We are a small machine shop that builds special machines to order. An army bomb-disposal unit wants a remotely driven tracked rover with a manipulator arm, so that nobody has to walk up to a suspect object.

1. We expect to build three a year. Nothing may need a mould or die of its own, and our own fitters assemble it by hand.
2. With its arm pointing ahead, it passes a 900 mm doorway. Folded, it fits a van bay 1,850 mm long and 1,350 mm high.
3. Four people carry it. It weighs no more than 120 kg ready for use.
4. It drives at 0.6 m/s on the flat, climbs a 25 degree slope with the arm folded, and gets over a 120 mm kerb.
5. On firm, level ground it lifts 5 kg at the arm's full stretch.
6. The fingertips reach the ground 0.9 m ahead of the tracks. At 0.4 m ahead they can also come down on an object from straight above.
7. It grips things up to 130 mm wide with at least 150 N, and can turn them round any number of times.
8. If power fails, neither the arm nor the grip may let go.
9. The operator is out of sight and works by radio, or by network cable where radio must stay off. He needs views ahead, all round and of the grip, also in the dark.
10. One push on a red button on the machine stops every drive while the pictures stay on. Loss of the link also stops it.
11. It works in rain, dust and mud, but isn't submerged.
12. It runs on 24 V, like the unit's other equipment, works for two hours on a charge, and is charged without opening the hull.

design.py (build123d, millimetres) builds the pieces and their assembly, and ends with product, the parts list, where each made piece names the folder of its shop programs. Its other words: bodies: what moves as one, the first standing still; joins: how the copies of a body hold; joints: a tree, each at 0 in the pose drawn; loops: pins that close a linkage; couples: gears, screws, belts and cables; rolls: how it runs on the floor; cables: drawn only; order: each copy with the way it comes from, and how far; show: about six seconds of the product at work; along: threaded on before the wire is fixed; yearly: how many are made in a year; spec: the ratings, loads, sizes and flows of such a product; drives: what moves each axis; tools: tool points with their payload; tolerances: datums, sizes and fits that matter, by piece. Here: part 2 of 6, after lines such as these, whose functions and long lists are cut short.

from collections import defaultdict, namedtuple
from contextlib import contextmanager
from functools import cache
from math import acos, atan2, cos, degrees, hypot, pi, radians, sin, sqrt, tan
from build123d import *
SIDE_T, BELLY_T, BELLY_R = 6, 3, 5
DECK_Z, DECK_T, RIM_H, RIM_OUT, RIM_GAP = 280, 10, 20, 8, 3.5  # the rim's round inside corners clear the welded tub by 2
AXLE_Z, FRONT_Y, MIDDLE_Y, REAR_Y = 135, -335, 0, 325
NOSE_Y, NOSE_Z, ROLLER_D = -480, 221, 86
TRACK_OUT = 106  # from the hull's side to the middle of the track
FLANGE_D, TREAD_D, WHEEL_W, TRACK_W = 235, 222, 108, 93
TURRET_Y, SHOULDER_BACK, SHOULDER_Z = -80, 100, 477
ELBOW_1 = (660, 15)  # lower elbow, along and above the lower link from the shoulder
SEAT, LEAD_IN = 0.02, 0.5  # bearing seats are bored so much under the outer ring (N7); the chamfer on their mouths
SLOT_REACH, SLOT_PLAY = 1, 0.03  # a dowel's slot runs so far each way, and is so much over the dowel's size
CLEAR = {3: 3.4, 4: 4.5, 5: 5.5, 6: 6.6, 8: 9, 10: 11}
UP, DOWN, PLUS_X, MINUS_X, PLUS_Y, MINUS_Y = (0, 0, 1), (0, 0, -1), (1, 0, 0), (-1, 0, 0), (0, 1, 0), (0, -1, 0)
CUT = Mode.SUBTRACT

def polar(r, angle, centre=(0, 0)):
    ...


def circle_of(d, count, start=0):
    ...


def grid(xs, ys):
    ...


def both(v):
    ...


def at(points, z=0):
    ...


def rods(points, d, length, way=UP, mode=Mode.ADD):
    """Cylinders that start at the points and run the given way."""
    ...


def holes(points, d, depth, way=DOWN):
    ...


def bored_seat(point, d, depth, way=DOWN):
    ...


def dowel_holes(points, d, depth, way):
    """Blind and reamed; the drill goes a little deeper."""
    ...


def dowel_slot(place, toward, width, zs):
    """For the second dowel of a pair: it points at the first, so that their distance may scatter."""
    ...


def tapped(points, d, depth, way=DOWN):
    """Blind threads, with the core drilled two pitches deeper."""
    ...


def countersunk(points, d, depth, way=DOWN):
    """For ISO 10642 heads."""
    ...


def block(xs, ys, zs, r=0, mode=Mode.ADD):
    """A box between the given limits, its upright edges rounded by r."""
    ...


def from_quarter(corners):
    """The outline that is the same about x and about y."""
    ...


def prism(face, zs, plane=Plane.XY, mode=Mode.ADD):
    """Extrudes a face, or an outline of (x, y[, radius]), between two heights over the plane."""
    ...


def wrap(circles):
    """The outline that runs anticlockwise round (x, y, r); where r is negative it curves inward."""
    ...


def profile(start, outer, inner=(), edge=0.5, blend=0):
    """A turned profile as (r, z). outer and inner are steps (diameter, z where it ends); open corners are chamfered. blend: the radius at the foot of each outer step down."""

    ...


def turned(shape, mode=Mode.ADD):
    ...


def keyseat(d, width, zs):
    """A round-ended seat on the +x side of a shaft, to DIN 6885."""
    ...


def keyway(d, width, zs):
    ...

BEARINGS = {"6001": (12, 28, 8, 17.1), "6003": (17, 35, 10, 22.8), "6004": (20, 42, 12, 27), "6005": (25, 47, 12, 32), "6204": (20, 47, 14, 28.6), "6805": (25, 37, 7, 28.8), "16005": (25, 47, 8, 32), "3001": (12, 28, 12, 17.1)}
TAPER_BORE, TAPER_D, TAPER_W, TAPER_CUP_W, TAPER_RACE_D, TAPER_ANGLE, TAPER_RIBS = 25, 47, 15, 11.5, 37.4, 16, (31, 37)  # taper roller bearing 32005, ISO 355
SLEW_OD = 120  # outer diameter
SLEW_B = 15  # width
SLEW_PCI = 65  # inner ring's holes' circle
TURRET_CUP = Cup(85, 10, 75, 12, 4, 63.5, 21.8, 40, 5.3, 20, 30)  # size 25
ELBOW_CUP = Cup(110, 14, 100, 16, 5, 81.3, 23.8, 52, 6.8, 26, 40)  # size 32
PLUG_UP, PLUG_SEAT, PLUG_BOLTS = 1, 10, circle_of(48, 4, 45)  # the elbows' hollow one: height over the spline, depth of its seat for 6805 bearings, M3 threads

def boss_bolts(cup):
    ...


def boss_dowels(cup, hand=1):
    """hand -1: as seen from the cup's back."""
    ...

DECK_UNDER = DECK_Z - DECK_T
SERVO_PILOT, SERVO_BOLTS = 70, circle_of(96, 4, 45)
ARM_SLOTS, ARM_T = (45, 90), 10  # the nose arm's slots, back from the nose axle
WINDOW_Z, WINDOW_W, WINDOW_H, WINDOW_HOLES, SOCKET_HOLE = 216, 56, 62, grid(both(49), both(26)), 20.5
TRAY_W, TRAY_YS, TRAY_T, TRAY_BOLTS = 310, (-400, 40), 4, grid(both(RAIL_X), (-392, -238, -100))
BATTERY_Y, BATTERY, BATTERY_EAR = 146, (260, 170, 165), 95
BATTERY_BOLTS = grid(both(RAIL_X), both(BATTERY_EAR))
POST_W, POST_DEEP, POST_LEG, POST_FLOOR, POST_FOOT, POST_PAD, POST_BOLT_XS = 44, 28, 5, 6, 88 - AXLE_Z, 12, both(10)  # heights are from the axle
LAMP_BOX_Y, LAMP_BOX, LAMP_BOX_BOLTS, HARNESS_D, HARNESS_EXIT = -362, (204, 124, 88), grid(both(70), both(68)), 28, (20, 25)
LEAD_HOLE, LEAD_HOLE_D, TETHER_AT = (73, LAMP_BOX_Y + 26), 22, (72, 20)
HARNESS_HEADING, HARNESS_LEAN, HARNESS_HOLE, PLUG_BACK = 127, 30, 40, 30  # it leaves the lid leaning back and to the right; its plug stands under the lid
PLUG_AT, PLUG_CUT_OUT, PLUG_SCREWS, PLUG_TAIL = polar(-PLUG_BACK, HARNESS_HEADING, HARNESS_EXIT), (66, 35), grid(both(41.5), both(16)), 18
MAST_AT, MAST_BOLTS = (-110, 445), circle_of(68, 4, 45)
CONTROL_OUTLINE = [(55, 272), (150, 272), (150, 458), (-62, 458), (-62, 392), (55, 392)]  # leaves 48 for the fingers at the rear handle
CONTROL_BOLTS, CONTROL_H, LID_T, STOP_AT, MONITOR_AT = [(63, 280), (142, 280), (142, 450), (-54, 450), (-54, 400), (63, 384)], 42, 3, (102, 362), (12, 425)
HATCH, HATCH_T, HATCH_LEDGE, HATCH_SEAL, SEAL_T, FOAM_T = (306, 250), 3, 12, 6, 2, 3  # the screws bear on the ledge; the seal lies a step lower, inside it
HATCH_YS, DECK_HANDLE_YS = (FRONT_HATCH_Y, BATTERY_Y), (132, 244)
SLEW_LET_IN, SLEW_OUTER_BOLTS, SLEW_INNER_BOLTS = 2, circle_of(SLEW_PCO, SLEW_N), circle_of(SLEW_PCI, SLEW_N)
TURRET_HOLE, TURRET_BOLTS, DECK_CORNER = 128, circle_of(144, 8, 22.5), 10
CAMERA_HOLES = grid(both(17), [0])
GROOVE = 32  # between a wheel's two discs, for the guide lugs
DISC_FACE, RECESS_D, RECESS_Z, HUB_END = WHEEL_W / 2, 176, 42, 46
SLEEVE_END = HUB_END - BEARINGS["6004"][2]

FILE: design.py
WHEEL_SLEEVE = profile(-SLEEVE_END, [(42.07, SLEEVE_END)], [(37, SLEEVE_END)], 1)
WHEEL_SPACER = profile(-SLEEVE_END, [(26, 2 - SLEEVE_END), (36, 5 - SLEEVE_END), (26, SLEEVE_END)], [(20.5, SLEEVE_END)])  # its collar centres it until the axle is in
NIP = 0.5  # an axle ends so far short of what it carries, so that its end screw clamps the inner rings
HUB_IN, HUB_OUT, STUB_END = TRACK_OUT - HUB_END, TRACK_OUT + HUB_END, 198
AXLE_GRIP, AXLE_TAIL = SIDE_T + POST_FLOOR, -34  # the nut clamps the hull's side and the post behind it
AXLE_RELIEF = (-AXLE_GRIP - 2.5, -AXLE_GRIP + 1.5)
AXLE_ROOT = [(16, AXLE_RELIEF[0]), (13, AXLE_RELIEF[1]), (15.97, 0), (POST_W, 10), (25, HUB_IN)]
MIDDLE_AXLE = profile(AXLE_TAIL, [*AXLE_ROOT, (20, HUB_OUT - NIP)], [(0, HUB_OUT - 21), (6.8, HUB_OUT - 18), (8, HUB_OUT - NIP)])
FRONT_AXLE = profile(AXLE_TAIL, [*AXLE_ROOT, (20, STUB_END - NIP)], [(0, STUB_END - 21), (6.8, STUB_END - 18), (8, STUB_END - NIP)])
ROD_OUT, NOSE_END, ROLLER_W = 174, 186, 84
STUB_COLLAR = profile(HUB_OUT, [(26, HUB_OUT + 8), (32, STUB_END - 12), (28, STUB_END)], [(20.05, STUB_END)])
ROLLER_IN, ROLLER_OUT = TRACK_OUT - ROLLER_W / 2, TRACK_OUT + ROLLER_W / 2
NOSE_AXLE = profile(ARM_T, [(40, ARM_T + 6), (22, ROLLER_IN), (17, ROLLER_OUT - 0.5), (15, NOSE_END + 0.1)], [(10, ARM_T + 23), (8.5, ARM_T + 27), (0, NOSE_END - 21), (6.8, NOSE_END - 18), (8, NOSE_END + 0.1)])
NOSE_COLLAR = profile(ROLLER_OUT, [(22, ROD_OUT - 10), (32, NOSE_END)], [(15.05, NOSE_END)])
ROLLER_SEAT = ROLLER_W / 2 - BEARINGS["6003"][2]
NOSE_ROLLER = profile(-ROLLER_W / 2, [(ROLLER_D, -GROOVE / 2), (54, GROOVE / 2), (ROLLER_D, ROLLER_W / 2)], [(34.91, -ROLLER_SEAT), (30, ROLLER_SEAT), (34.91, ROLLER_W / 2)], 1)
JACK_START, JACK_HEX, JACK_END, JACK_AF = 11, 44, 78, 14  # along the rod, from the front axle
JACK_SLEEVE = profile(JACK_START, [(9.9, JACK_START + 5), (12, JACK_HEX), (17, JACK_END)], [(0, JACK_END - 28), (8.5, JACK_END - 24), (10, JACK_END)])
DRIVE_BEARING_US = (TAPER_W, 33)  # the housing's shoulder, on which two greased 32005 stand back to back
DRIVE_HOUSING = profile(-3, [(SERVO_PILOT - 0.04, 0), (110, 10), (62, 57)], [(TAPER_D - SEAT, DRIVE_BEARING_US[0]), (41, DRIVE_BEARING_US[1]), (TAPER_D - SEAT, 57)])
DRIVE_SHAFT = profile(-45, [(19.98, -3), (31, 0), (25, HUB_OUT - NIP)], [(0, HUB_OUT - 26), (8.5, HUB_OUT - 22), (10, HUB_OUT - NIP)])
DRIVE_KEYS = ((19.98, 6, (-41, -9)), (25, 8, (TRACK_OUT - 35, TRACK_OUT + 35)))
BEARING_SPACER = profile(DRIVE_BEARING_US[0], [(30, DRIVE_BEARING_US[1])], [(25.1, DRIVE_BEARING_US[1])])  # shimmed or faced at assembly, for an end play of 0.05 at most
SEAL_SLEEVE = profile(DRIVE_BEARING_US[1] + TAPER_W, [(32, HUB_IN)], [(25.05, HUB_IN)])


@cache
def make_grommet(hole, wall, bore):  # its flange lies on z = 0
    with BuildPart() as bush:
        turned(profile(-wall, [(1.03 * hole, 0), (hole + 4, 1.5)], [(bore, 1.5)], 0.4))
    return bush.part


def plain_turned(shape):
    with BuildPart() as piece:
        turned(shape)
    return piece.part


@cache
def make_wheel_sleeve():
    return plain_turned(WHEEL_SLEEVE)


@cache
def make_wheel_spacer():
    return plain_turned(WHEEL_SPACER)


@cache
def make_middle_axle():
    return plain_turned(MIDDLE_AXLE)


@cache
def make_front_axle():
    return plain_turned(FRONT_AXLE)


@cache
def make_nose_axle():
    return plain_turned(NOSE_AXLE)


@cache
def make_nose_roller():
    return plain_turned(NOSE_ROLLER)


@cache
def make_bearing_spacer():
    return plain_turned(BEARING_SPACER)


@cache
def make_seal_sleeve():
    return plain_turned(SEAL_SLEEVE)


@cache
def make_stub_collar():
    with BuildPart() as collar:
        turned(STUB_COLLAR)
        holes([(16, 0, ROD_OUT)], 10, 16, MINUS_X)  # socket of the jack sleeve
    return collar.part


@cache
def make_nose_collar():
    with BuildPart() as collar:
        turned(NOSE_COLLAR)
        holes([(-16, 0, ROD_OUT)], 10, 16, PLUS_X)
    return collar.part


@cache
def make_jack_sleeve():
    with BuildPart() as sleeve:
        prism([polar(JACK_AF / sqrt(3), 60 * k) for k in range(6)], (JACK_START, JACK_END))
        turned(JACK_SLEEVE, Mode.INTERSECT)
    return sleeve.part


@cache
def make_nose_arm():
    with BuildPart() as arm:
        prism(wrap([(0, 0, 22), (-ARM_SLOTS[1] - 6, 0, 15)]), (0, ARM_T))
        with BuildSketch():
            with Locations(*[(-back, 0) for back in ARM_SLOTS]):
                SlotCenterToCenter(16, CLEAR[8])
        extrude(amount=ARM_T, mode=CUT)
        countersunk([(0, 0, 0)], 10, ARM_T, UP)
    return arm.part


@cache
def make_nose_backing():  # the nuts of the nose arm's bolts, so that the track is tensioned from outside
    with BuildPart() as strip:
        block((-ARM_SLOTS[1] - 10, 10 - ARM_SLOTS[0]), both(10), (-12, 0), 4)
        holes([(-back, 0, 0) for back in ARM_SLOTS], 8, 12)
    return strip.part


@cache
def make_drive_housing():
    with BuildPart() as housing:
        turned(DRIVE_HOUSING)
        holes(at(SERVO_BOLTS, 10), CLEAR[6], 10)
    return housing.part


@cache
def make_drive_shaft():
    with BuildPart() as shaft:
        turned(DRIVE_SHAFT)
        for d, width, zs in DRIVE_KEYS:
            keyseat(d, width, zs)
    return shaft.part


@cache
def make_track_servo():  # its flange lies on z = 0
    with BuildPart() as servo:
        block(both(45), both(45), (-14, 0), 8)
        turned([(0, 2.5), (SERVO_PILOT / 2 - 0.02, 2.5), (SERVO_PILOT / 2 - 0.02, 0), (40, 0), (40, -78), (0, -78)])
        block(both(42), both(42), (-135, -78), 12)
        turned(profile(-168, [(76, -135)], edge=3))
        block((-52, -40), both(14), (-128, -100), 2)
        holes([(0, 0, 2.5)], 34, 46.5)
        holes(at(SERVO_BOLTS), 6, 14)
    return servo.part


@cache
def make_track_servo_output():
    with BuildPart() as sleeve:
        turned(profile(-44, [(34, 2)], [(20, 2)]))
        keyway(20, 6, (-44, 2))
    return sleeve.part


BELT_T, LUG_H, RIB_H, GUIDE_H, LUGS = 9, 15, 1.5, 13, 43  # its cords lie 2.2 under the inner face: there the loop is 43 pitches of 50.8 long, and 14 go round the sprocket
TRACK_WHEELS = [(FRONT_Y, AXLE_Z, TREAD_D / 2), (REAR_Y, AXLE_Z, TREAD_D / 2), (NOSE_Y, NOSE_Z, ROLLER_D / 2)]


def track_stations(shift=0.0):
    """Planes along the track's inner face, x outward, one for each lug; the first lies behind the sprocket, between two teeth."""
    inner = wrap(TRACK_WHEELS).outer_wire()
    first = inner.param_at_point((REAR_Y + TREAD_D / 2, AXLE_Z, 0))
    spots = [(first + (k + shift) / LUGS) % 1 for k in range(LUGS)]
    return [Plane(inner.position_at(t), x_dir=inner.tangent_at(t).cross(Vector(UP)), z_dir=UP) for t in spots]


@cache
def make_track():
    top = BELT_T + LUG_H
    with BuildPart() as lug:
        flank = [(BELT_T - 4, 17), (BELT_T + 1, 10, 6), (top, 7, 3)]  # blended into the belt, and rounded at the tip
        prism(flank + [(x, -y, *r) for x, y, *r in flank[::-1]], both(TRACK_W / 2))
        for z in (-24, 0, 24):
            block((top - 5, top), both(11), (z - 3, z + 3), mode=CUT)
    with BuildPart() as rib:  # a low one midway between each two lugs
        prism([(BELT_T - 2, -5), (BELT_T + RIB_H, -2), (BELT_T + RIB_H, 2), (BELT_T - 2, 5)], both(TRACK_W / 2))
    with BuildPart() as guide:
        prism([(2, -11), (2, 11), (-GUIDE_H, 6), (-GUIDE_H, -6)], both(GROOVE / 2 - 3))
    with BuildPart() as track:
        prism(wrap([(y, z, r + BELT_T) for y, z, r in TRACK_WHEELS]), both(TRACK_W / 2))
        prism(wrap(TRACK_WHEELS), both(TRACK_W / 2), mode=CUT)
        with Locations(*[station.location for station in track_stations()]):
            add(lug.part)
            add(guide.part)
        with Locations(*[station.location for station in track_stations(0.5)]):
            add(rib.part)
    return track.part


# ---------------------------------------------------------------- electrics in the hull
TRACK_DRIVE_AT, TRACK_DRIVE_HOLES = grid(both(98), [-24]), grid(both(26), both(54))
DRIVER_AT, DRIVER_HOLES = grid(both(135), [-125]), grid([0], both(13))
CONTACTOR_AT, FUSE_AT, BUS_AT, CHOPPER_AT, EAR_HOLES = (-105, -198), (0, -198), (105, -198), (0, 12), grid(both(34), [0])
COMPUTER_AT, COMPUTER_HOLES = (-70, -320), grid(both(71), both(35))
COMPUTER_PORTS = {"supply": (-45, 41), "network": (-15, 41), "bus": (15, 41), "signals": (45, 41)}
SWITCH_AT, SWITCH_PORTS = (90, -362), grid((-21, -7, 7, 21), both(10))
BATTERY_POLES, BATTERY_PLUGS, TERMINAL_Y, TERMINAL_D, BATTERY_LID = (58, 74), (-20, 70), 70, 16, 151
PACK_PLUG_XS, PACK_PLUG_YS = (48, 84), (-78, -50)
BUS_STUDS, BUS_ROW, LOGIC_TAP = [9 * k - 22.5 for k in range(6)], 17, (7, -18)
TRAY_WINDOWS = [(both(45), (-160, -16)), (both(85), (-172, -98)), ((-88, 28), (-276, -232)), ((-130, -10), (-362, -288)), ((49, 121), (-310, -266)), ((-88, 40), (-390, -372)), ((42, 88), (-248, -214))]
TRAY_WINDOWS += [((side * inner, side * outer), ys) for side in both(1) for inner, outer, ys in ((76, 120, (-68, 20)), (97, 143, (-184, -150)))]
BOARD_PORTS = {"supply": (-28, 27), "coil": (-9, 27), "stop": (9, 27), "signals": (28, 27), "computer": (-24, -27), "lamps": (0, -27), "network": (24, -27)}
BOARD_AT, BOARD, BOARD_HOLES, BOARD_UP, BOARD_PLUG_H = (85, -288), (100, 70, 1.6), grid(both(45), both(30)), 8, 10.3


def moved(points, to):
    return [(x + to[0], y + to[1]) for x, y in points]


@cache
def make_tray():
    with BuildPart() as tray:
        block(both(TRAY_W / 2), TRAY_YS, (-TRAY_T, 0), 8)
        holes(at(TRAY_BOLTS), CLEAR[5], TRAY_T)
        units = [(TRACK_DRIVE_HOLES, spot) for spot in TRACK_DRIVE_AT] + [(EAR_HOLES, spot) for spot in (CONTACTOR_AT, FUSE_AT, BUS_AT, CHOPPER_AT, SWITCH_AT)] + [(COMPUTER_HOLES, COMPUTER_AT)]
        holes(at([p for pattern, spot in units for p in moved(pattern, spot)]), 4, TRAY_T)
        holes(at([p for spot in DRIVER_AT for p in moved(DRIVER_HOLES, spot)] + moved(BOARD_HOLES, BOARD_AT)), 3, TRAY_T)
        for xs, ys in TRAY_WINDOWS:
            block(xs, ys, (-TRAY_T, 0), 8, CUT)
    return tray.part


@cache
def make_battery():
    w, l, h = BATTERY
    with BuildPart() as battery:
        block(both(w / 2), both(l / 2), (0, BATTERY_LID), 8)
        block(both(w / 2 - 10), both(BATTERY_EAR + 9), (0, 3), 5)
        block(both(60), both(12), (BATTERY_LID, h), 5)
        block(both(48), both(12), (BATTERY_LID, h - 5), mode=CUT)
        block(PACK_PLUG_XS, (PACK_PLUG_YS[1], PACK_PLUG_YS[1] + 30), (BATTERY_LID, h), 2)  # the shrouded socket
        rods(at(grid(BATTERY_PLUGS, [TERMINAL_Y]), BATTERY_LID), TERMINAL_D, 12)
        holes(at(BATTERY_BOLTS, 3), CLEAR[6], 3)
    return battery.part


@cache
def make_battery_plug():
    with BuildPart() as plug:
        block(PACK_PLUG_XS, PACK_PLUG_YS, (BATTERY_LID, BATTERY[2]), 2)
    return plug.part


@cache
def make_track_drive():
    with BuildPart() as drive:
        block(both(37), both(59), (0, 3), 3)
        block(both(37), both(48), (3, 26), 2)
        for x in range(-24, 25, 8):
            block((x - 1, x + 1), both(28), (26, 33))
        for end in both(1):
            block(both(26), (end * 34, end * 46), (26, 33))
        holes(at(TRACK_DRIVE_HOLES, 3), CLEAR[4], 3)
    return drive.part


@cache
def make_servo_driver():
    with BuildPart() as driver:
        block((-26, 12), both(18), (0, 3), 2)
        block((-24, 10), both(8), (3, 12), 1)
        block((-26, -18), both(15), (3, 14))
        holes(at(DRIVER_HOLES, 3), CLEAR[3], 3)
    return driver.part


def ears(width):
    block(both(41), both(width / 2), (0, 3), 3)
    holes(at(EAR_HOLES, 3), CLEAR[4], 3)


@cache
def make_contactor():
    with BuildPart() as contactor:
        ears(22)
        turned(profile(0, [(48, 52)], edge=2))
        rods(at(grid(both(12), [0]), 52), 8, 12)
    return contactor.part


@cache
def make_fuse_holder():
    with BuildPart() as holder:
        ears(24)
        block(both(28), both(12), (3, 16), 3)
        block(both(9), both(6), (16, 22))
        block(both(13), (-24, -10), (0, 16), 2)
        block((-11, 1), (-20, -16), (16, 24))
        rods(at(grid(both(18), [0]) + [LOGIC_TAP], 16), 6, 10)
    return holder.part


@cache
def make_brake_chopper():
    with BuildPart() as chopper:
        ears(40)
        block(both(28), both(20), (3, 20), 2)
        for x in range(-24, 25, 8):
            block((x - 1, x + 1), (-6, 20), (20, 30))
    return chopper.part


@cache
def make_bus_block():
    with BuildPart() as bus:
        ears(36)
        block(both(28), both(23), (0, 14), 2)
        block(both(28), (6, 9), (14, 26))
        for x in BUS_STUDS[:-1]:
            block((x - 2, x + 2), (-10, 3), (14, 24))  # a blade fuse for each branch
        rods(at(grid(BUS_STUDS, both(BUS_ROW)), 14), 6, 9)
    return bus.part


@cache
def make_network_switch():
    with BuildPart() as switch:
        ears(40)
        block(both(28), both(22), (3, 34), 2)
        for x, y in SWITCH_PORTS:
            block((x - 6, x + 6), (y - 5, y + 5), (26, 34), mode=CUT)
    return switch.part


@cache
def make_computer():
    with BuildPart() as computer:
        block(both(77), both(45), (0, 3), 3)
        block(both(65), both(50), (0, 36), 4)
        for x in range(-56, 57, 8):
            block((x - 1, x + 1), (-46, 30), (36, 46))
        for x, y in COMPUTER_PORTS.values():
            block((x - 7, x + 7), (y - 5, y + 5), (28, 36), mode=CUT)
        holes(at(COMPUTER_HOLES, 3), CLEAR[4], 3)
    return computer.part


@cache
def make_power_board():
    with BuildPart() as board:
        block(both(BOARD[0] / 2), both(BOARD[1] / 2), (0, BOARD[2]))
        holes(at(BOARD_HOLES), 3.2, BOARD[2], UP)
    return board.part


# ---------------------------------------------------------------- on the deck
LAMP_X, LAMP_Z, LAMP_HOLES, LAMP_PLATE_T = 65, 57, grid(both(14), both(14)), 3
FRONT_SCREWS, FRONT_LEADS = [(side * LAMP_X + x, z) for side in both(1) for x, z in LAMP_HOLES] + CAMERA_HOLES, grid((-LAMP_X, 0, LAMP_X), [0])
MONITOR_HOLES = grid(both(30), [0])
LAMP_LID_T, LAMP_LID_SCREWS, STOP_COLLAR, CONTROL_FLANGE = 2, grid(both(93), (-48, 54)), 8, 14  # collars round the screws stop each box at the squeeze of its gasket
LAMP_FRONT = LAMP_PLATE_T - LAMP_BOX[1] / 2


def lamp_box_plan(zs):
    w, l, _ = LAMP_BOX
    prism([(-w / 2, l / 2, 3), (-w / 2, LAMP_FRONT + 7), (7 - w / 2, LAMP_FRONT), (w / 2 - 7, LAMP_FRONT), (w / 2, LAMP_FRONT + 7), (w / 2, l / 2, 3)], zs)


def lamp_box_flange(zs):
    w, l, _ = LAMP_BOX
    block(both(w / 2), both(l / 2 + 12), zs, 3)
    block(both(w / 2 - 12), both(l / 2 - 10), zs, 6, CUT)


def lamp_box_walls(zs):
    w, l, _ = LAMP_BOX
    lamp_box_plan(zs)
    block(both(w / 2 - 3), (LAMP_FRONT + 7, l / 2 - 3), zs, 6, CUT)
    rods(at(LAMP_LID_SCREWS, zs[1]), 13, min(16, zs[1] - zs[0]), DOWN)


@cache
def make_lamp_box():
    w, l, h = LAMP_BOX
    floor, top = SEAL_T + 4, h - LAMP_LID_T
    with BuildPart() as box:
        lamp_box_walls((floor, top - SEAL_T))
        lamp_box_flange((SEAL_T, floor))
        rods(at(LAMP_BOX_BOLTS) + at(LAMP_LID_SCREWS, top - SEAL_T), STOP_COLLAR, SEAL_T)
        for side in both(1):
            prism([(-36, 14, 6), (l / 2 - 8, 14, 6), (l / 2 - 8, top - 8, 6), (-36, top - 8, 6)], (side * (w / 2 - 1), side * w / 2), Plane.YZ, CUT)
        holes(at(LAMP_LID_SCREWS, top), 3.4, 14)
        holes(at(LAMP_BOX_BOLTS, floor), CLEAR[4], floor)
        for points, d in ((FRONT_SCREWS, 2.3), (FRONT_LEADS, 10)):
            holes([(x, LAMP_FRONT, LAMP_Z + z) for x, z in points], d, 7, PLUS_Y)
    return box.part


@cache
def make_lamp_lid():
    with BuildPart() as lid:
        lamp_box_plan((-LAMP_LID_T, 0))
        for points, d in (([HARNESS_EXIT], HARNESS_HOLE), ([TETHER_AT], SOCKET_HOLE), (LAMP_LID_SCREWS, CLEAR[4])):
            holes(at(points), d, LAMP_LID_T)
    return lid.part


@cache
def make_lamp_lid_gasket():
    with BuildPart() as gasket:
        lamp_box_walls((0, FOAM_T))
        holes(at(LAMP_LID_SCREWS), STOP_COLLAR + 0.2, FOAM_T, UP)
    return gasket.part


HARNESS_WAY, PLUG_PINS = (sin(radians(HARNESS_LEAN)), 0, cos(radians(HARNESS_LEAN))), [(x, -24.5, 26) for x in both(9)]


def on_harness(z):
    """Its axis at that height in the lamp box; the origin is the socket's middle, and it leans toward +x."""
    return PLUG_BACK - (LAMP_BOX[2] - z) * tan(radians(HARNESS_LEAN)), 0, z


@cache
def make_harness_bush():  # it seals the harness in the lid, and slides up it when the lid is lifted
    top = LAMP_BOX[2]
    with BuildPart() as bush:
        rods([(PLUG_BACK, 0, top)], HARNESS_HOLE + 4, 1.5)
        rods([(PLUG_BACK, 0, top)], 1.01 * HARNESS_HOLE, LAMP_LID_T + 2, DOWN)
        holes([on_harness(top - 20)], HARNESS_D - 0.5, 45, HARNESS_WAY)
    return bush.part


@cache
def make_harness_socket():
    with BuildPart() as housing:
        block(both(46.5), both(21.5), (0, 4), 5)
        block(both(36.5), both(21.5), (4, 20), 5)
        block(both(PLUG_CUT_OUT[0] / 2 - 1), both(PLUG_CUT_OUT[1] / 2 - 1), (-PLUG_TAIL, 0), 2)
        for side in both(1):
            block(both(14), (side * 21.5, side * 24.5), (8, 31))  # locking levers, shut over the plug's pins
        holes(PLUG_PINS, 4.1, 49, PLUS_Y)
        holes(at(PLUG_SCREWS, 4), CLEAR[4], 4)
    return housing.part


@cache
def make_harness_plug():  # its gland takes the harness's pull
    with BuildPart() as hood:
        block(both(36.5), both(21.5), (20, 50), 5)
        rods(PLUG_PINS, 4, 49, PLUS_Y)
        rods([on_harness(38)], HARNESS_D + 8, 30, HARNESS_WAY)
        holes([on_harness(46)], HARNESS_D, 30, HARNESS_WAY)
    return hood.part


@cache
def make_lamp_gasket():
    with BuildPart() as gasket:
        lamp_box_flange((0, FOAM_T))
        holes(at(LAMP_BOX_BOLTS), STOP_COLLAR + 0.2, FOAM_T, UP)
    return gasket.part


@cache
def make_lamp_plate():  # the box's front, which takes the lamps' heat
    w, _, h = LAMP_BOX
    with BuildPart() as plate:
        block(both(w / 2 - 8), (6.5 - LAMP_Z, h - LAMP_Z), (-LAMP_PLATE_T, 0), 1)
        holes(at(FRONT_SCREWS), 3.4, LAMP_PLATE_T)
        holes(at(FRONT_LEADS), 10, LAMP_PLATE_T)
    return plate.part


@cache
def make_panel_socket(d, high):
    return plain_turned(profile(-16, [(d, 0), (d + 8, 3), (d + 4, high)], [(0, high - 2), (d + 1, high)]))


@cache
def make_lamp():
    with BuildPart() as lamp:
        block(both(23), both(22), (0, 4), 2)
        turned([(12.5, 4), (16, 4), (15.5, 7), (14, 7)])
        holes(at(LAMP_HOLES, 4), 3.2, 4)
    return lamp.part


@cache
def make_lamp_emitter():
    with BuildPart() as emitter:
        turned([(0, 4), (12.5, 4), (12, 5.5), (0, 6)])
    return emitter.part


def control_outline(inset, zs, mode=Mode.ADD):
    inward = ((1, 1), (-1, 1), (-1, -1), (1, -1), (1, 1), (1, 1))
    prism([(x + inset * u, y + inset * v, 3) for (x, y), (u, v) in zip(CONTROL_OUTLINE, inward)], zs, mode=mode)


@cache
def make_control_box():
    with BuildPart() as box:
        control_outline(0, (SEAL_T, CONTROL_H - SEAL_T))
        control_outline(3, (SEAL_T + 3, CONTROL_H - SEAL_T - 3), CUT)
        control_outline(CONTROL_FLANGE, (0, CONTROL_H), CUT)
        rods(at(CONTROL_BOLTS, SEAL_T), 11, CONTROL_H - 2 * SEAL_T)
        rods(at(CONTROL_BOLTS), STOP_COLLAR, CONTROL_H)
        holes(at(CONTROL_BOLTS), CLEAR[4], CONTROL_H, UP)
    return box.part


@cache
def make_control_gasket():  # one under the box and one under its lid
    with BuildPart() as gasket:
        control_outline(0, (0, FOAM_T))
        control_outline(CONTROL_FLANGE, (0, FOAM_T), CUT)
        holes(at(CONTROL_BOLTS), STOP_COLLAR + 0.2, FOAM_T, UP)
    return gasket.part


@cache
def make_control_lid():
    with BuildPart() as lid:
        control_outline(0, (0, LID_T))
        holes(at(CONTROL_BOLTS + moved(MONITOR_HOLES, MONITOR_AT)), CLEAR[4], LID_T, UP)
        holes([(*STOP_AT, 0)], 22.3, LID_T, UP)  # 22 mm panel hole of IEC 60947-5-1
        holes([(*MONITOR_AT, 0)], 12, LID_T, UP)
    return lid.part


@cache
def make_battery_monitor():
    with BuildPart() as monitor:
        block(both(43), both(22), (0, 22), 2)
        block(both(34), both(14), (21, 22), 1, CUT)
        holes(at(MONITOR_HOLES), 4, 8, UP)
    return monitor.part


@cache
def make_stop_body():
    with BuildPart() as body:
        turned(profile(-13, [(22, 0), (29.5, 11), (22, 15)], [(0, 0), (14.2, 15)]))
    return body.part


@cache
def make_stop_head():
    with BuildPart() as head:
        turned([(0, 6), (7, 6), (7, 22), (20, 24), (20, 29, 2), (0, 32)])
    return head.part


@cache
def make_stop_contacts():
    with BuildPart() as contacts:
        block(both(15), both(15), (-22, -13), 2)
        block(both(10), both(19), (-47, -22))
    return contacts.part


@cache
def make_deck_handle():
    half = (DECK_HANDLE_YS[1] - DECK_HANDLE_YS[0]) / 2
    with BuildPart() as handle:
        prism([(-half - 12, 0), (-half - 10, 37, 5), (half + 10, 37, 5), (half + 12, 0), (half - 12, 0), (half - 14, 28, 5), (14 - half, 28, 5), (12 - half, 0)], both(12), Plane.YZ)
        holes(at(grid([0], both(half)), 37), CLEAR[6], 37)
        holes(at(grid([0], both(half)), 37), 11, 30)
    return handle.part


# ---------------------------------------------------------------- mast; heights are above the deck
MAST_D, MAST_WALL, MAST_SEAT, MAST_SPLICE, MAST_TOP, HEAD_Z = 25, 2, 22, 230, 535, 484
MAST_FOOT = profile(0, [(86, 12), (31, 82)], [(18, MAST_SEAT), (MAST_D + 0.1, 82)], 1, blend=8)
SPLICE_H, SPLICE_BOLTS = 98, grid(both(33), both(32))
GAITERS = ((160, MAST_SPLICE - SPLICE_H / 2), (MAST_SPLICE + SPLICE_H / 2, 409))
PLATFORM, PLATFORM_T, MAST_CAMERA_Y, MAST_CAMERA_HOLES = 72, 12, -72, grid(both(47), both(25))
ANTENNA_AT, ANTENNA_Z, RADIO_Y, RADIO_HOLES = grid(both(65), [107]), 47, -105, grid(both(22), (-18, 58))


@cache
def make_mast_foot():
    with BuildPart() as foot:
        turned(MAST_FOOT)
        holes(at(MAST_BOLTS, 12), CLEAR[6], 12)
    return foot.part


def mast_tube(z0, z1):
    return plain_turned(profile(z0, [(MAST_D, z1)], [(MAST_D - 2 * MAST_WALL, z1)], edge=0))


@cache
def make_lower_mast():
    return mast_tube(MAST_SEAT, MAST_SPLICE)


@cache
def make_upper_mast():
    return mast_tube(MAST_SPLICE, MAST_TOP)


@cache
def make_mast_clamp():
    with BuildPart() as sleeve:
        half = [(44, 9), (24, 9), (16, 21), (-16, 21), (-24, 9), (-44, 9)]
        prism(half + [(-x, -y) for x, y in half], both(SPLICE_H / 2))
        holes([(0, 0, SPLICE_H / 2)], MAST_D - 0.06, SPLICE_H)  # as drawn shut on the tubes
        block((0, 44), both(0.75), both(SPLICE_H / 2), mode=CUT)
        block((-44, -MAST_D / 2 - 4), both(0.75), both(SPLICE_H / 2), mode=CUT)  # the wall behind this slit is the hinge
        holes([(x, 9, z) for x, z in SPLICE_BOLTS], CLEAR[4], 18, MINUS_Y)
    return sleeve.part


def gaiter(z0, z1):
    ribs = round((z1 - z0) / 7)
    step = (z1 - z0) / ribs
    with BuildPart() as sleeve:
        turned([(MAST_D / 2 + 0.2, z0), *[(r, z0 + (k + f) * step) for k in range(ribs) for r, f in ((16, 0), (19, 0.35), (19, 0.65))], (16, z1), (MAST_D / 2 + 0.2, z1)])
    return sleeve.part


@cache
def make_lower_gaiter():
    return gaiter(*GAITERS[0])


@cache
def make_upper_gaiter():
    return gaiter(*GAITERS[1])

@cache
def make_mast_head():
    with BuildPart() as head:
        turned([(0, 0), (19, 0), (19, 30), (24, 45), (24, PLATFORM), (0, PLATFORM)])
        prism([(-54, -135, 8), (54, -135, 8), (54, -25, 8), (26, 30, 8), (-26, 30, 8), (-54, -25, 8)], (PLATFORM - PLATFORM_T, PLATFORM))
        for x, y in ANTENNA_AT:
            reach, under = hypot(x, y), ANTENNA_Z - 7
            prism([(10, 25), (55, under), (reach, under), (reach, ANTENNA_Z), (55, ANTENNA_Z), (25, PLATFORM - 4), (10, PLATFORM - 4)], both(11), Plane((0, 0, 0), (x, y, 0), (y, -x, 0)))
            rods([(x, y, under)], 64, 7)
        holes(at(ANTENNA_AT, ANTENNA_Z), CLEAR[6], 7)
        holes([(0, 0, 0)], MAST_D + 0.3, MAST_TOP - HEAD_Z, UP)
        holes([(0, 0, PLATFORM)], 18, PLATFORM)
        holes(at(moved(MAST_CAMERA_HOLES, (0, MAST_CAMERA_Y)) + moved(RADIO_HOLES, (0, RADIO_Y)), PLATFORM), CLEAR[4], PLATFORM_T)
        holes(at(moved(RADIO_HOLES, (0, RADIO_Y)), PLATFORM), 8, 5)
    return head.part


@cache
def make_radio():
    with BuildPart() as radio:
        prism([(78, -2), (78, -40), (-70, -40), (-84, -28), (-62, -2)], both(35), Plane.YZ)
        rods(at(RADIO_HOLES, -2), 12, 2)
        holes(at(RADIO_HOLES), 4, 12)
    return radio.part


@cache
def make_antenna():
    with BuildPart() as antenna:
        turned([(0, -15), (3, -15), (3, 0), (22, 0), (22, 4), (13, 56), (6, 58), (5.5, 272), (6.5, 274), (6.5, 284, 5), (0, 284)])
    return antenna.part


MAST_PAN_Z, MAST_TILT_Z = 42, 146


@cache
def make_mast_camera_base():
    with BuildPart() as base:
        block(both(53), both(32), (0, 5), 5)
        block(both(41), both(48), (0, MAST_PAN_Z), 16)
        block((-48, -40), both(17), (12, 36), 2)  # its capped service sockets
        rods([(-48, y, 24) for y in both(8)], 11, 4, MINUS_X)
        holes(at(MAST_CAMERA_HOLES), 4, 5, UP)
        holes([(0, 0, MAST_PAN_Z)], 50, 12)
    return base.part


@cache
def make_mast_camera_yoke():
    with BuildPart() as yoke:
        turned([(0, MAST_PAN_Z - 12), (24.95, MAST_PAN_Z - 12), (24.95, MAST_PAN_Z + 1), (50, MAST_PAN_Z + 1), (50, 70), (62, 92), (62, 112), (0, 112)])
        rods([(20, -40, 86)], 16, 20, MINUS_Y)
        holes([(20, -60, 86)], 10, 1, PLUS_Y)
        holes([(-44, 0, MAST_TILT_Z)], 128, 88, PLUS_X)
        for side in both(1):
            prism([(side * 36, 60), (side * 48, 60), (side * 66, 95), (side * 66, MAST_TILT_Z), (side * 44, MAST_TILT_Z), (side * 44, 84), (side * 36, 82)], both(25), Plane.XZ)
            rods([(side * 44, 0, MAST_TILT_Z)], 56, 22, (side, 0, 0))
            block((side * 66, side * 68), both(9), (100, 135))
            holes([(side * 44, 0, MAST_TILT_Z)], 20, 8, (side, 0, 0))
    return yoke.part


@cache
def make_mast_camera_head():
    with BuildPart() as head:
        prism([(-56, -42, 22), (50, -42, 22), (50, 43, 16), (-56, 43, 24)], both(43), Plane.YZ)
        fillet(head.edges().filter_by(Axis.X, reverse=True), 5)
        prism(from_quarter([(38, 25, 13)]), (48, 58), Plane.XZ)  # the window's bezel
        prism(from_quarter([(33, 20, 9)]), (55, 58), Plane.XZ, CUT)
        holes([(x, -55, 0) for x in both(24)], 12, 3, PLUS_Y)  # its lamps, one on each side of the lens
        rods([(-52, 0, 0)], 19.9, 104, PLUS_X)
    return head.part


# ---------------------------------------------------------------- turret drive
SLEW_TOP = DECK_Z - SLEW_LET_IN + SLEW_B
SPLINE_BOLTS, CUP_BOLTS, CUP_DOWELS = circle_of(TURRET_CUP.pcd, TURRET_CUP.n), boss_bolts(TURRET_CUP), boss_dowels(TURRET_CUP, -1)
HUB_DOWN, HUB_FLANGE, MOTOR_END, COVER_END, BRAKE_END, ENCODER_END = 27, 5, -72, -80, -107, -120
SPLINE_Z = SLEW_TOP - HUB_DOWN - TURRET_CUP.deep - TURRET_CUP.w  # the circular spline's underside, zero of the motor's pieces
SPLINE_SEAT, SLEW_SEAT, HOUSING_FLANGE = SPLINE_Z + TURRET_CUP.w - DECK_UNDER, DECK_T - SLEW_LET_IN, 7
TURRET_HOUSING = profile(-42, [(94, -HOUSING_FLANGE), (156, 0), (TURRET_HOLE - 0.2, DECK_T + 6)],  # one piece centres both the bearing and the spline
                         [(TURRET_CUP.od, SPLINE_SEAT), (67, 0), (92, SLEW_SEAT), (SLEW_OD, DECK_T + 6)])
TURRET_HUB = profile(-HUB_DOWN - 4, [(19.98, -HUB_DOWN), (40, -HUB_DOWN + 8), (54.98, 0), (78, HUB_FLANGE), (29.97, HUB_FLANGE + 5)])
MOTOR_HOUSING = profile(MOTOR_END, [(66, -8), (TURRET_CUP.od - 0.02, 0)], [(50.05, -23), (48.6, -17), (28 - SEAT, -9), (22, -7), (64.5, 0)])
MOTOR_COVER = profile(COVER_END, [(66, MOTOR_END), (50.01, -69), (35, -62)], [(22, -70), (28 - SEAT, -62)])
ROTOR_SHAFT = profile(-116, [(5.98, MOTOR_END), (12, -62), (16, -51), (25.96, -21), (29, -19), (16, -17), (12, -5.2), (10.98, 9.7)], [(0, -3), (3.3, 0), (4, 9.7)], 0.3)
COVER_BOLTS, BRAKE_BOLTS, ENCODER_BOLTS, BRAKE_FLAT = circle_of(58, 4), circle_of(40, 3, 30), circle_of(22, 2), 2.4
ROTOR_KEY, MOTOR_LEAD, MOTOR_LEAD_D = (10.98, 4, (-3.5, 8.5)), (135, -63), 7
DISC_DOWELS = circle_of(SLEW_PCI, 4, 22.5)  # they carry the slewing torque from hub to disc, 1.3 kN each at the peak


@cache
def make_turret_housing():
    with BuildPart() as housing:
        turned(TURRET_HOUSING)
        holes(at(SLEW_OUTER_BOLTS, SLEW_SEAT), 5, SLEW_SEAT + HOUSING_FLANGE)
        holes(at(TURRET_BOLTS), CLEAR[6], HOUSING_FLANGE)
        tapped(at(SPLINE_BOLTS, SPLINE_SEAT), 4, 9, UP)
    return housing.part


@cache
def make_turret_hub():
    with BuildPart() as hub:
        turned(TURRET_HUB)
        holes(at(SLEW_INNER_BOLTS, HUB_FLANGE), CLEAR[5], HUB_FLANGE)
        holes(at(DISC_DOWELS, HUB_FLANGE), 5, HUB_FLANGE)
        tapped(at(CUP_BOLTS, -HUB_DOWN), 4, 10, UP)
        dowel_holes(at(CUP_DOWELS, -HUB_DOWN), 4, 7.5, UP)
    return hub.part


@cache
def make_cup_washer():
    with BuildPart() as washer:
        rods([(0, 0, 0)], 40, 3)
        holes([(0, 0, 3)], 20, 3)
        holes(at(CUP_BOLTS, 3), CLEAR[4], 3)
    return washer.part


@cache
def make_motor_housing():
    with BuildPart() as housing:
        turned(MOTOR_HOUSING)
        holes(at(SPLINE_BOLTS), CLEAR[4], 8)
        tapped(at(COVER_BOLTS, MOTOR_END), 4, 10, UP)
        holes([(*polar(33, MOTOR_LEAD[0]), MOTOR_LEAD[1])], MOTOR_LEAD_D + 0.5, 10, (*polar(-1, MOTOR_LEAD[0]), 0))
    return housing.part


@cache
def make_motor_cover():
    with BuildPart() as cover:
        turned(MOTOR_COVER)
        holes(at(COVER_BOLTS, MOTOR_END), CLEAR[4], 8)
        tapped(at(BRAKE_BOLTS, COVER_END), 3, 9, UP)
    return cover.part


@cache
def make_rotor_shaft():
    with BuildPart() as shaft:
        turned(ROTOR_SHAFT)
        keyseat(*ROTOR_KEY)
        block((BRAKE_FLAT, 4), both(4), (-116, -78), mode=CUT)
    return shaft.part


def d_bore(zs):
    """The bore for the rotor shaft's flatted end."""
    holes([(0, 0, zs[0])], 6, zs[1] - zs[0], UP)
    block((BRAKE_FLAT + 0.02, 3.5), both(2.5), zs)


@cache
def make_brake():
    with BuildPart() as brake:
        turned(profile(BRAKE_END, [(46, COVER_END)], [(15, -88), (35, -83), (15, COVER_END)]))
        holes(at(BRAKE_BOLTS, COVER_END), 3.2, 27)
        holes(at(ENCODER_BOLTS, BRAKE_END), 3, 7, UP)
    return brake.part


@cache
def make_brake_disc():
    with BuildPart() as disc:
        turned(profile(-92, [(14, -87.9), (34, -83.1), (14, -82)]))
        d_bore((-92, -82))
    return disc.part


@cache
def make_encoder():
    with BuildPart() as encoder:
        turned(profile(ENCODER_END, [(30, BRAKE_END)], [(0, -117), (13, BRAKE_END)]))
        holes(at(ENCODER_BOLTS, BRAKE_END), 3.2, 13)
    return encoder.part


@cache
def make_encoder_hub():
    with BuildPart() as hub:
        turned(profile(-116, [(12.6, -108)]))
        d_bore((-116, -108))
    return hub.part


@cache
def make_v_ring():
    r = TURRET_HOLE / 2
    with BuildPart() as seal:
        turned([(0.98 * r, 0), (r + 5, 0), (r + 5, 5), (r + 2.5, 6), (r + 9, DISC_UNDER - DECK_Z - 1), (r + 8, DISC_UNDER - DECK_Z), (0.98 * r, 6)])  # stretched onto the housing
    return seal.part


# ---------------------------------------------------------------- turret and shoulder; x forward and y up from the shoulder
DISC_UNDER, DISC_TOP, DISC_D = 290, 310, 200
DISC_GROOVE = (-15, -13.5)
TURRET_DISC = profile(DISC_UNDER - DISC_TOP, [(DISC_D, DISC_GROOVE[0]), (DISC_D - 2, DISC_GROOVE[1]), (DISC_D, -9), (DISC_D - 4, 0)], [(126, SLEW_TOP + HUB_FLANGE - DISC_TOP), (30, 0)], 1)
BASE = DISC_TOP - SHOULDER_Z
CRADLE_HALF, CRADLE_FRONT, CRADLE_T, PLATE_T, CHEEK_T, CHEEK_POCKET = 25.5, 200, 18, 12, 12, 8
CHEEK_IN = CRADLE_HALF + PLATE_T
CHEEK_BOLTS = [(54 + 23 * k, BASE + 11) for k in range(5)]
CHEEK_DOWELS = [((a[0] + b[0]) / 2, a[1]) for a, b in (CHEEK_BOLTS[:2], CHEEK_BOLTS[3:])]
CRADLE_BOLTS, WALL_BOLT = grid((28, 174), both(13)), (195, BASE + 50)
ACTUATOR_FOOT, ACTUATOR_LUG, ACTUATOR_SHUT, ACTUATOR_STROKE = (140, -105), (310, 77), 280, 200
TRUNNION_D, TRUNNION_BUSH, LUG_PIN_D, EYE_D, EYE_W = 16, (18, 10), 12, 26, 20  # the bush: across, long
ACTUATOR_MOTOR = (-46, 112)  # its axis beside the tube's, and its end
PIVOT_END = CHEEK_IN + CHEEK_T + 6
PIVOT_BOSS = profile(-CHEEK_T, [(30.06, 0), (52, 6)], [(20, 6)], 1)
SHOULDER_PIN = profile(-PIVOT_END, [(19.96, PIVOT_END)], [(10, 20 - PIVOT_END), (8.5, 24 - PIVOT_END), (0, PIVOT_END - 24), (8.5, PIVOT_END - 20), (10, PIVOT_END)], 1)


@cache
def make_turret_disc():
    with BuildPart() as disc:
        turned(TURRET_DISC)
        turned([(82, -4), (95, -4), (95, DISC_UNDER - DISC_TOP), (82, DISC_UNDER - DISC_TOP)], CUT)
        holes(at(SLEW_INNER_BOLTS), CLEAR[5], 12)
        holes(at(SLEW_INNER_BOLTS), 10, 5.5)
        dowel_holes(at(DISC_DOWELS, SLEW_TOP + HUB_FLANGE - DISC_TOP), 5, 8, UP)
        tapped(at(moved(CRADLE_BOLTS, (-SHOULDER_BACK, 0))), 8, 13.5)  # blind, since the V-ring's lip runs under them
    return disc.part


@cache
def make_cradle():
    with BuildPart() as cradle:
        prism([(16, BASE), (CRADLE_FRONT, BASE), (CRADLE_FRONT, BASE + 70), (190, BASE + 73.5), (190, BASE + CRADLE_T, 6.5), (16, BASE + CRADLE_T)], both(CRADLE_HALF))
        for side in both(1):
            tapped(at(CHEEK_BOLTS, side * CRADLE_HALF), 6, 13, (0, 0, -side))
            tapped(at([WALL_BOLT], side * CRADLE_HALF), 4, 10, (0, 0, -side))
        holes(at(CHEEK_DOWELS, CRADLE_HALF), 6, 2 * CRADLE_HALF)  # reamed right through, so that both cheeks line up
        holes([(x, BASE, z) for x, z in CRADLE_BOLTS], CLEAR[8], CRADLE_T, PLUS_Y)
    return cradle.part


def cradle_plate(side):
    """Its inner face lies on z = 0."""
    out = (0, 0, side)
    with BuildPart() as plate:
        prism([(46, BASE), (CRADLE_FRONT, BASE), (CRADLE_FRONT, BASE + 74, 3), (108, BASE + 106, 10), (46, BASE + 60, 10)], (0, side * PLATE_T))
        holes(at(CHEEK_BOLTS), CLEAR[6], PLATE_T, out)
        holes(at([WALL_BOLT]), CLEAR[4], PLATE_T, out)
        bored_seat((*ACTUATOR_FOOT, 0), TRUNNION_BUSH[0] - SEAT, TRUNNION_BUSH[1], out)
        holes(at(CHEEK_DOWELS[:1]), 6, PLATE_T, out)
        dowel_slot(*CHEEK_DOWELS[::-1], 6 + SLOT_PLAY, (0, side * PLATE_T))
        prism([(58, BASE + 26, 6), (112, BASE + 26, 6), (84, BASE + 72, 6), (58, BASE + 54, 6)], (0, side * PLATE_T), mode=CUT)
    return plate.part


@cache
def make_right_cradle_plate():
    return cradle_plate(1)


@cache
def make_left_cradle_plate():
    return cradle_plate(-1)


def cheek(side):
    """Its inner face lies on z = 0."""
    out = (0, 0, side)
    with BuildPart() as plate:
        prism(wrap([(0, 0, 45), (44, BASE + 12, 12), (167, BASE + 2, 2)]), (0, side * CHEEK_T))
        holes([(0, 0, 0)], 30, CHEEK_T, out)
        holes(at(CHEEK_BOLTS), CLEAR[6], CHEEK_T, out)
        dowel_holes(at(CHEEK_DOWELS[:1]), 6, CHEEK_POCKET, out)
        dowel_slot(*CHEEK_DOWELS[::-1], 6 + SLOT_PLAY, (0, side * CHEEK_POCKET))
        prism([(-14, -42, 8), (50, -18, 8), (134, BASE + 28, 8), (42, BASE + 28, 8)], (0, side * CHEEK_POCKET), mode=CUT)
    return plate.part


@cache
def make_right_cheek():
    return cheek(1)


@cache
def make_left_cheek():
    return cheek(-1)


@cache
def make_pivot_boss():
    return plain_turned(PIVOT_BOSS)


@cache
def make_shoulder_pin():
    return plain_turned(SHOULDER_PIN)


@cache
def make_shoulder_bush():
    with BuildPart() as bush:
        turned(profile(-20, [(23, 0), (30, 1.4)], [(20, 1.4)], 0.3))
    return bush.part


@cache
def make_actuator():  # its trunnions lie along y at the origin; the motor is at -x
    x, end = ACTUATOR_MOTOR
    with BuildPart() as housing:
        prism([(21, -35, 6), (21, 28), (-70, 28), (-70, -1, 6), (-21, -35, 6)], both(CRADLE_HALF - 1.5), Plane.XZ)  # gears, brake and the screw's bearing
        for d, half in ((26, CRADLE_HALF - 0.2), (TRUNNION_D - 0.04, CRADLE_HALF + TRUNNION_BUSH[1] - 0.5)):
            rods([(0, -half, 0)], d, 2 * half, PLUS_Y)
        block(both(21), both(21), (28, ACTUATOR_SHUT - 24), 8)
        rods([(x, 0, 28)], 46, end - 28)
        holes([(0, 0, ACTUATOR_SHUT)], 25.2, ACTUATOR_SHUT + 4)
    return housing.part


@cache
def make_actuator_rod():  # the origin is its front pin
    with BuildPart() as rod:
        turned(profile(-ACTUATOR_SHUT - 2, [(25, -18), (EYE_W - 1, -6)], edge=1))
        rods([(0, -EYE_W / 2, 0)], EYE_D, EYE_W, PLUS_Y)
        holes([(0, -EYE_W / 2, 0)], LUG_PIN_D + 0.04, EYE_W, PLUS_Y)
    return rod.part


# ---------------------------------------------------------------- box links: two milled halves round a strain wave drive
# x runs along the link and y up from the elbow's axis in its head; the halves meet on z = 0.
LINK_HALF, LINK_TOP, LINK_BOTTOM, HEAD_TOP, HEAD_END, NECK, LINK_WALL = 36, 32, -70, 62, 62, -100, 11
LINK_MID, ROOM_TOP, ROOM_BOTTOM = (LINK_TOP + LINK_BOTTOM) / 2, LINK_TOP - LINK_WALL, LINK_BOTTOM + LINK_WALL
BEVEL, BEVEL_SLOPE = 15, 30
BED, BAY_DEEP, GEAR_DEEP, MOTOR_DEEP, SKIN_DEEP = 19.5, 25, 27.5, 30, 32.5  # floors; the circular spline and the motor plate lie on the bed
SPUR_MODULE, WAVE_TEETH, MOTOR_TEETH, SPUR_ZS, SPUR_BACKLASH = 1, 86, 76, (-26.5, -BED - PLUG_UP), 0.08
SPUR_CENTRES = SPUR_MODULE * (WAVE_TEETH + MOTOR_TEETH) / 2
MOTOR_AT = (-sqrt(SPUR_CENTRES**2 - LINK_MID**2), LINK_MID)
MOTOR_ANGLE = degrees(atan2(MOTOR_AT[1], MOTOR_AT[0])) % 360
RING_ANGLES = [MOTOR_ANGLE + (k + 0.5) * 360 / ELBOW_CUP.n for k in range(1, ELBOW_CUP.n - 1)]  # the two holes over the motor's gear stay empty
THROUGH_ANGLES = [RING_ANGLES[k] for k in (2, 6, 13)]  # here the link's own screws pass through the spline
THROUGH_SCREWS = [polar(ELBOW_CUP.pcd / 2, a) for a in THROUGH_ANGLES]
RING_BOLTS = [polar(ELBOW_CUP.pcd / 2, a) for a in RING_ANGLES if a not in THROUGH_ANGLES]
MOTOR_PLATE_T, MOTOR_PILOT, MOTOR_BOLTS, SERVO_SIZE, SERVO_BACK = 4, 28, grid(both(17), both(17)), 45, 160
BED_SCREWS, BED_DOWELS = [(-116, -50), (-44, -52), (-69, 29), (-116, 12)], [(-124, 0), (-57, 31)]
EDGE_IN, SCREW_PITCH = 7, 50
LOWER_EDGE_SCREWS = [(12 - SCREW_PITCH * k, LINK_BOTTOM + EDGE_IN) for k in range(7)]
UPPER_EDGE_SCREWS = [(x, LINK_TOP - EDGE_IN) for x, _ in LOWER_EDGE_SCREWS[3:]]
HEAD_SCREWS = [(HEAD_END - EDGE_IN, 24), (HEAD_END - EDGE_IN, -28), (24, HEAD_TOP - EDGE_IN), (-40, HEAD_TOP - EDGE_IN)]
LINK_DOWELS, LINK_DOWEL_DEEP = [(48, -48), (-213, LINK_TOP - EDGE_IN)], 9
DRIVER_X, COVER_HOLES, LEAD_X, LEAD_BUSH, ELBOW_LEAD_D = -222, grid((-278, -199), both(14)), -263, 12, 8
VENT_AT = (-213, LINK_BOTTOM, 12)
ROOM_FRONT, ROOM_WINDOW = -54, ((-68, -40), (-22, 8))  # in the half that closes the link: the wall ahead of the servo, and its opening to the pocket behind the reducer
HEAD_OUTLINE = [(HEAD_END - 14, LINK_BOTTOM), (HEAD_END, LINK_BOTTOM + 14), (HEAD_END, HEAD_TOP - 12), (HEAD_END - 12, HEAD_TOP), (NECK + HEAD_TOP - LINK_TOP, HEAD_TOP), (NECK, LINK_TOP, 10)]
NECK_BEVEL = [(NECK, LINK_TOP, 10), (NECK + 50, LINK_TOP + 50)]


def from_shoulder(points):
    return [(p[0] - ELBOW_1[0], p[1] - ELBOW_1[1], *p[2:]) for p in points]


SHOULDER, LUG = from_shoulder([(0, 0), ACTUATOR_LUG])
LUG_FRONT = -318
LOWER_OUTLINE = HEAD_OUTLINE + [(LUG_FRONT, LINK_TOP, 7)] + from_shoulder([(342, 80), (330, 92), (292, 92), (242, 40, 10), (-40, 40, 40), (-40, -44, 40), (312, -44, 10), (332, -55)])
LOWER_BEVELS = [[(LUG_FRONT, 95), (LUG_FRONT, LINK_TOP, 7), *NECK_BEVEL], [(HEAD_END + 12, LINK_BOTTOM), (SHOULDER[0] - 52, LINK_BOTTOM)], from_shoulder([(-52, 40), (242, 40, 7), (242, 110)])]
ROOT_DEEP, GAP_DEEP = 18, 22.5  # floors round the shoulder's bush, and under it
CHANNEL_DEEP, CHANNEL_FRONT = 27, [(298, 20), (320, 47), (345, 64), (345, 110)]
RIB_BACK, RIB_FRONT, ACTUATOR_LEAD_D = 96, 108, 8  # from the shoulder: where the halves clamp the actuator's lead
RIB_END = [(RIB_FRONT, 19), (RIB_BACK, 19)]
LOWER_CHANNEL = from_shoulder([(26, 35, 5), (26, -38, 5), (70, -38), (70, -60), (298, -60), *CHANNEL_FRONT, (168, 110), (168, 35), (RIB_FRONT, 35, 5), *RIB_END, (RIB_BACK, 35, 5)])
LOWER_PANEL = from_shoulder([(26, 25, 5), (26, -38, 5), (252, -38, 5), (252, -12), (298, -12, 5), *CHANNEL_FRONT, (258, 110), (258, 25), (RIB_FRONT, 25, 5), *RIB_END, (RIB_BACK, 25, 5)])
ROOT_GAP = from_shoulder([(-52, -60), (-52, -18), (10, -18), (40, -2, 5), (80, -2, 5), (80, -60)])
LEAD_NOTCH = from_shoulder([(RIB_BACK - 1, 22.5), (RIB_FRONT + 1, 22.5), (RIB_FRONT + 1, 31.5), (RIB_BACK - 1, 31.5)])
LOWER_SCREWS = LOWER_EDGE_SCREWS + UPPER_EDGE_SCREWS + HEAD_SCREWS + from_shoulder([(308, 8), (308, -20)])
CLAMP_HOLES = from_shoulder([(262, -22), (328, -22)])
MIDDLE_OUTLINE = HEAD_OUTLINE + [(-318, LINK_TOP), (-331, 5), (-331, -42), (-245, LINK_BOTTOM)]
MIDDLE_BEVELS = [[(-345, LINK_TOP), *NECK_BEVEL], [(HEAD_END + 12, LINK_BOTTOM), (-310, LINK_BOTTOM)]]
MIDDLE_SCREWS = LOWER_EDGE_SCREWS[:6] + UPPER_EDGE_SCREWS + HEAD_SCREWS
ROOT_BOLTS = grid((-299, -262), (LINK_MID - 10, LINK_MID + 10))
ROOT_DOWELS = grid((-309, -252), [LINK_MID])
TOOL_RAIL_X, TOOL_RAIL_HOLES = -144, grid(both(70), both(23))
PLATE_IN, ELBOW_PLATE_T, HUB_T, SHAFT_HOLE = 37.5, 6, 10, 33.5
ELBOW_SEAT_DEEP, ELBOW_LIP_HOLE = 35, 42  # in each half a 16005 bearing lies against a lip and carries the elbow's shaft
ELBOW_BEARING_Z = ELBOW_SEAT_DEEP - BEARINGS["16005"][2]
SECTOR_R, SECTOR_W, SECTOR_END = 41, 26, 23  # the pockets round that seat; their round ends stand so many degrees off the through screws
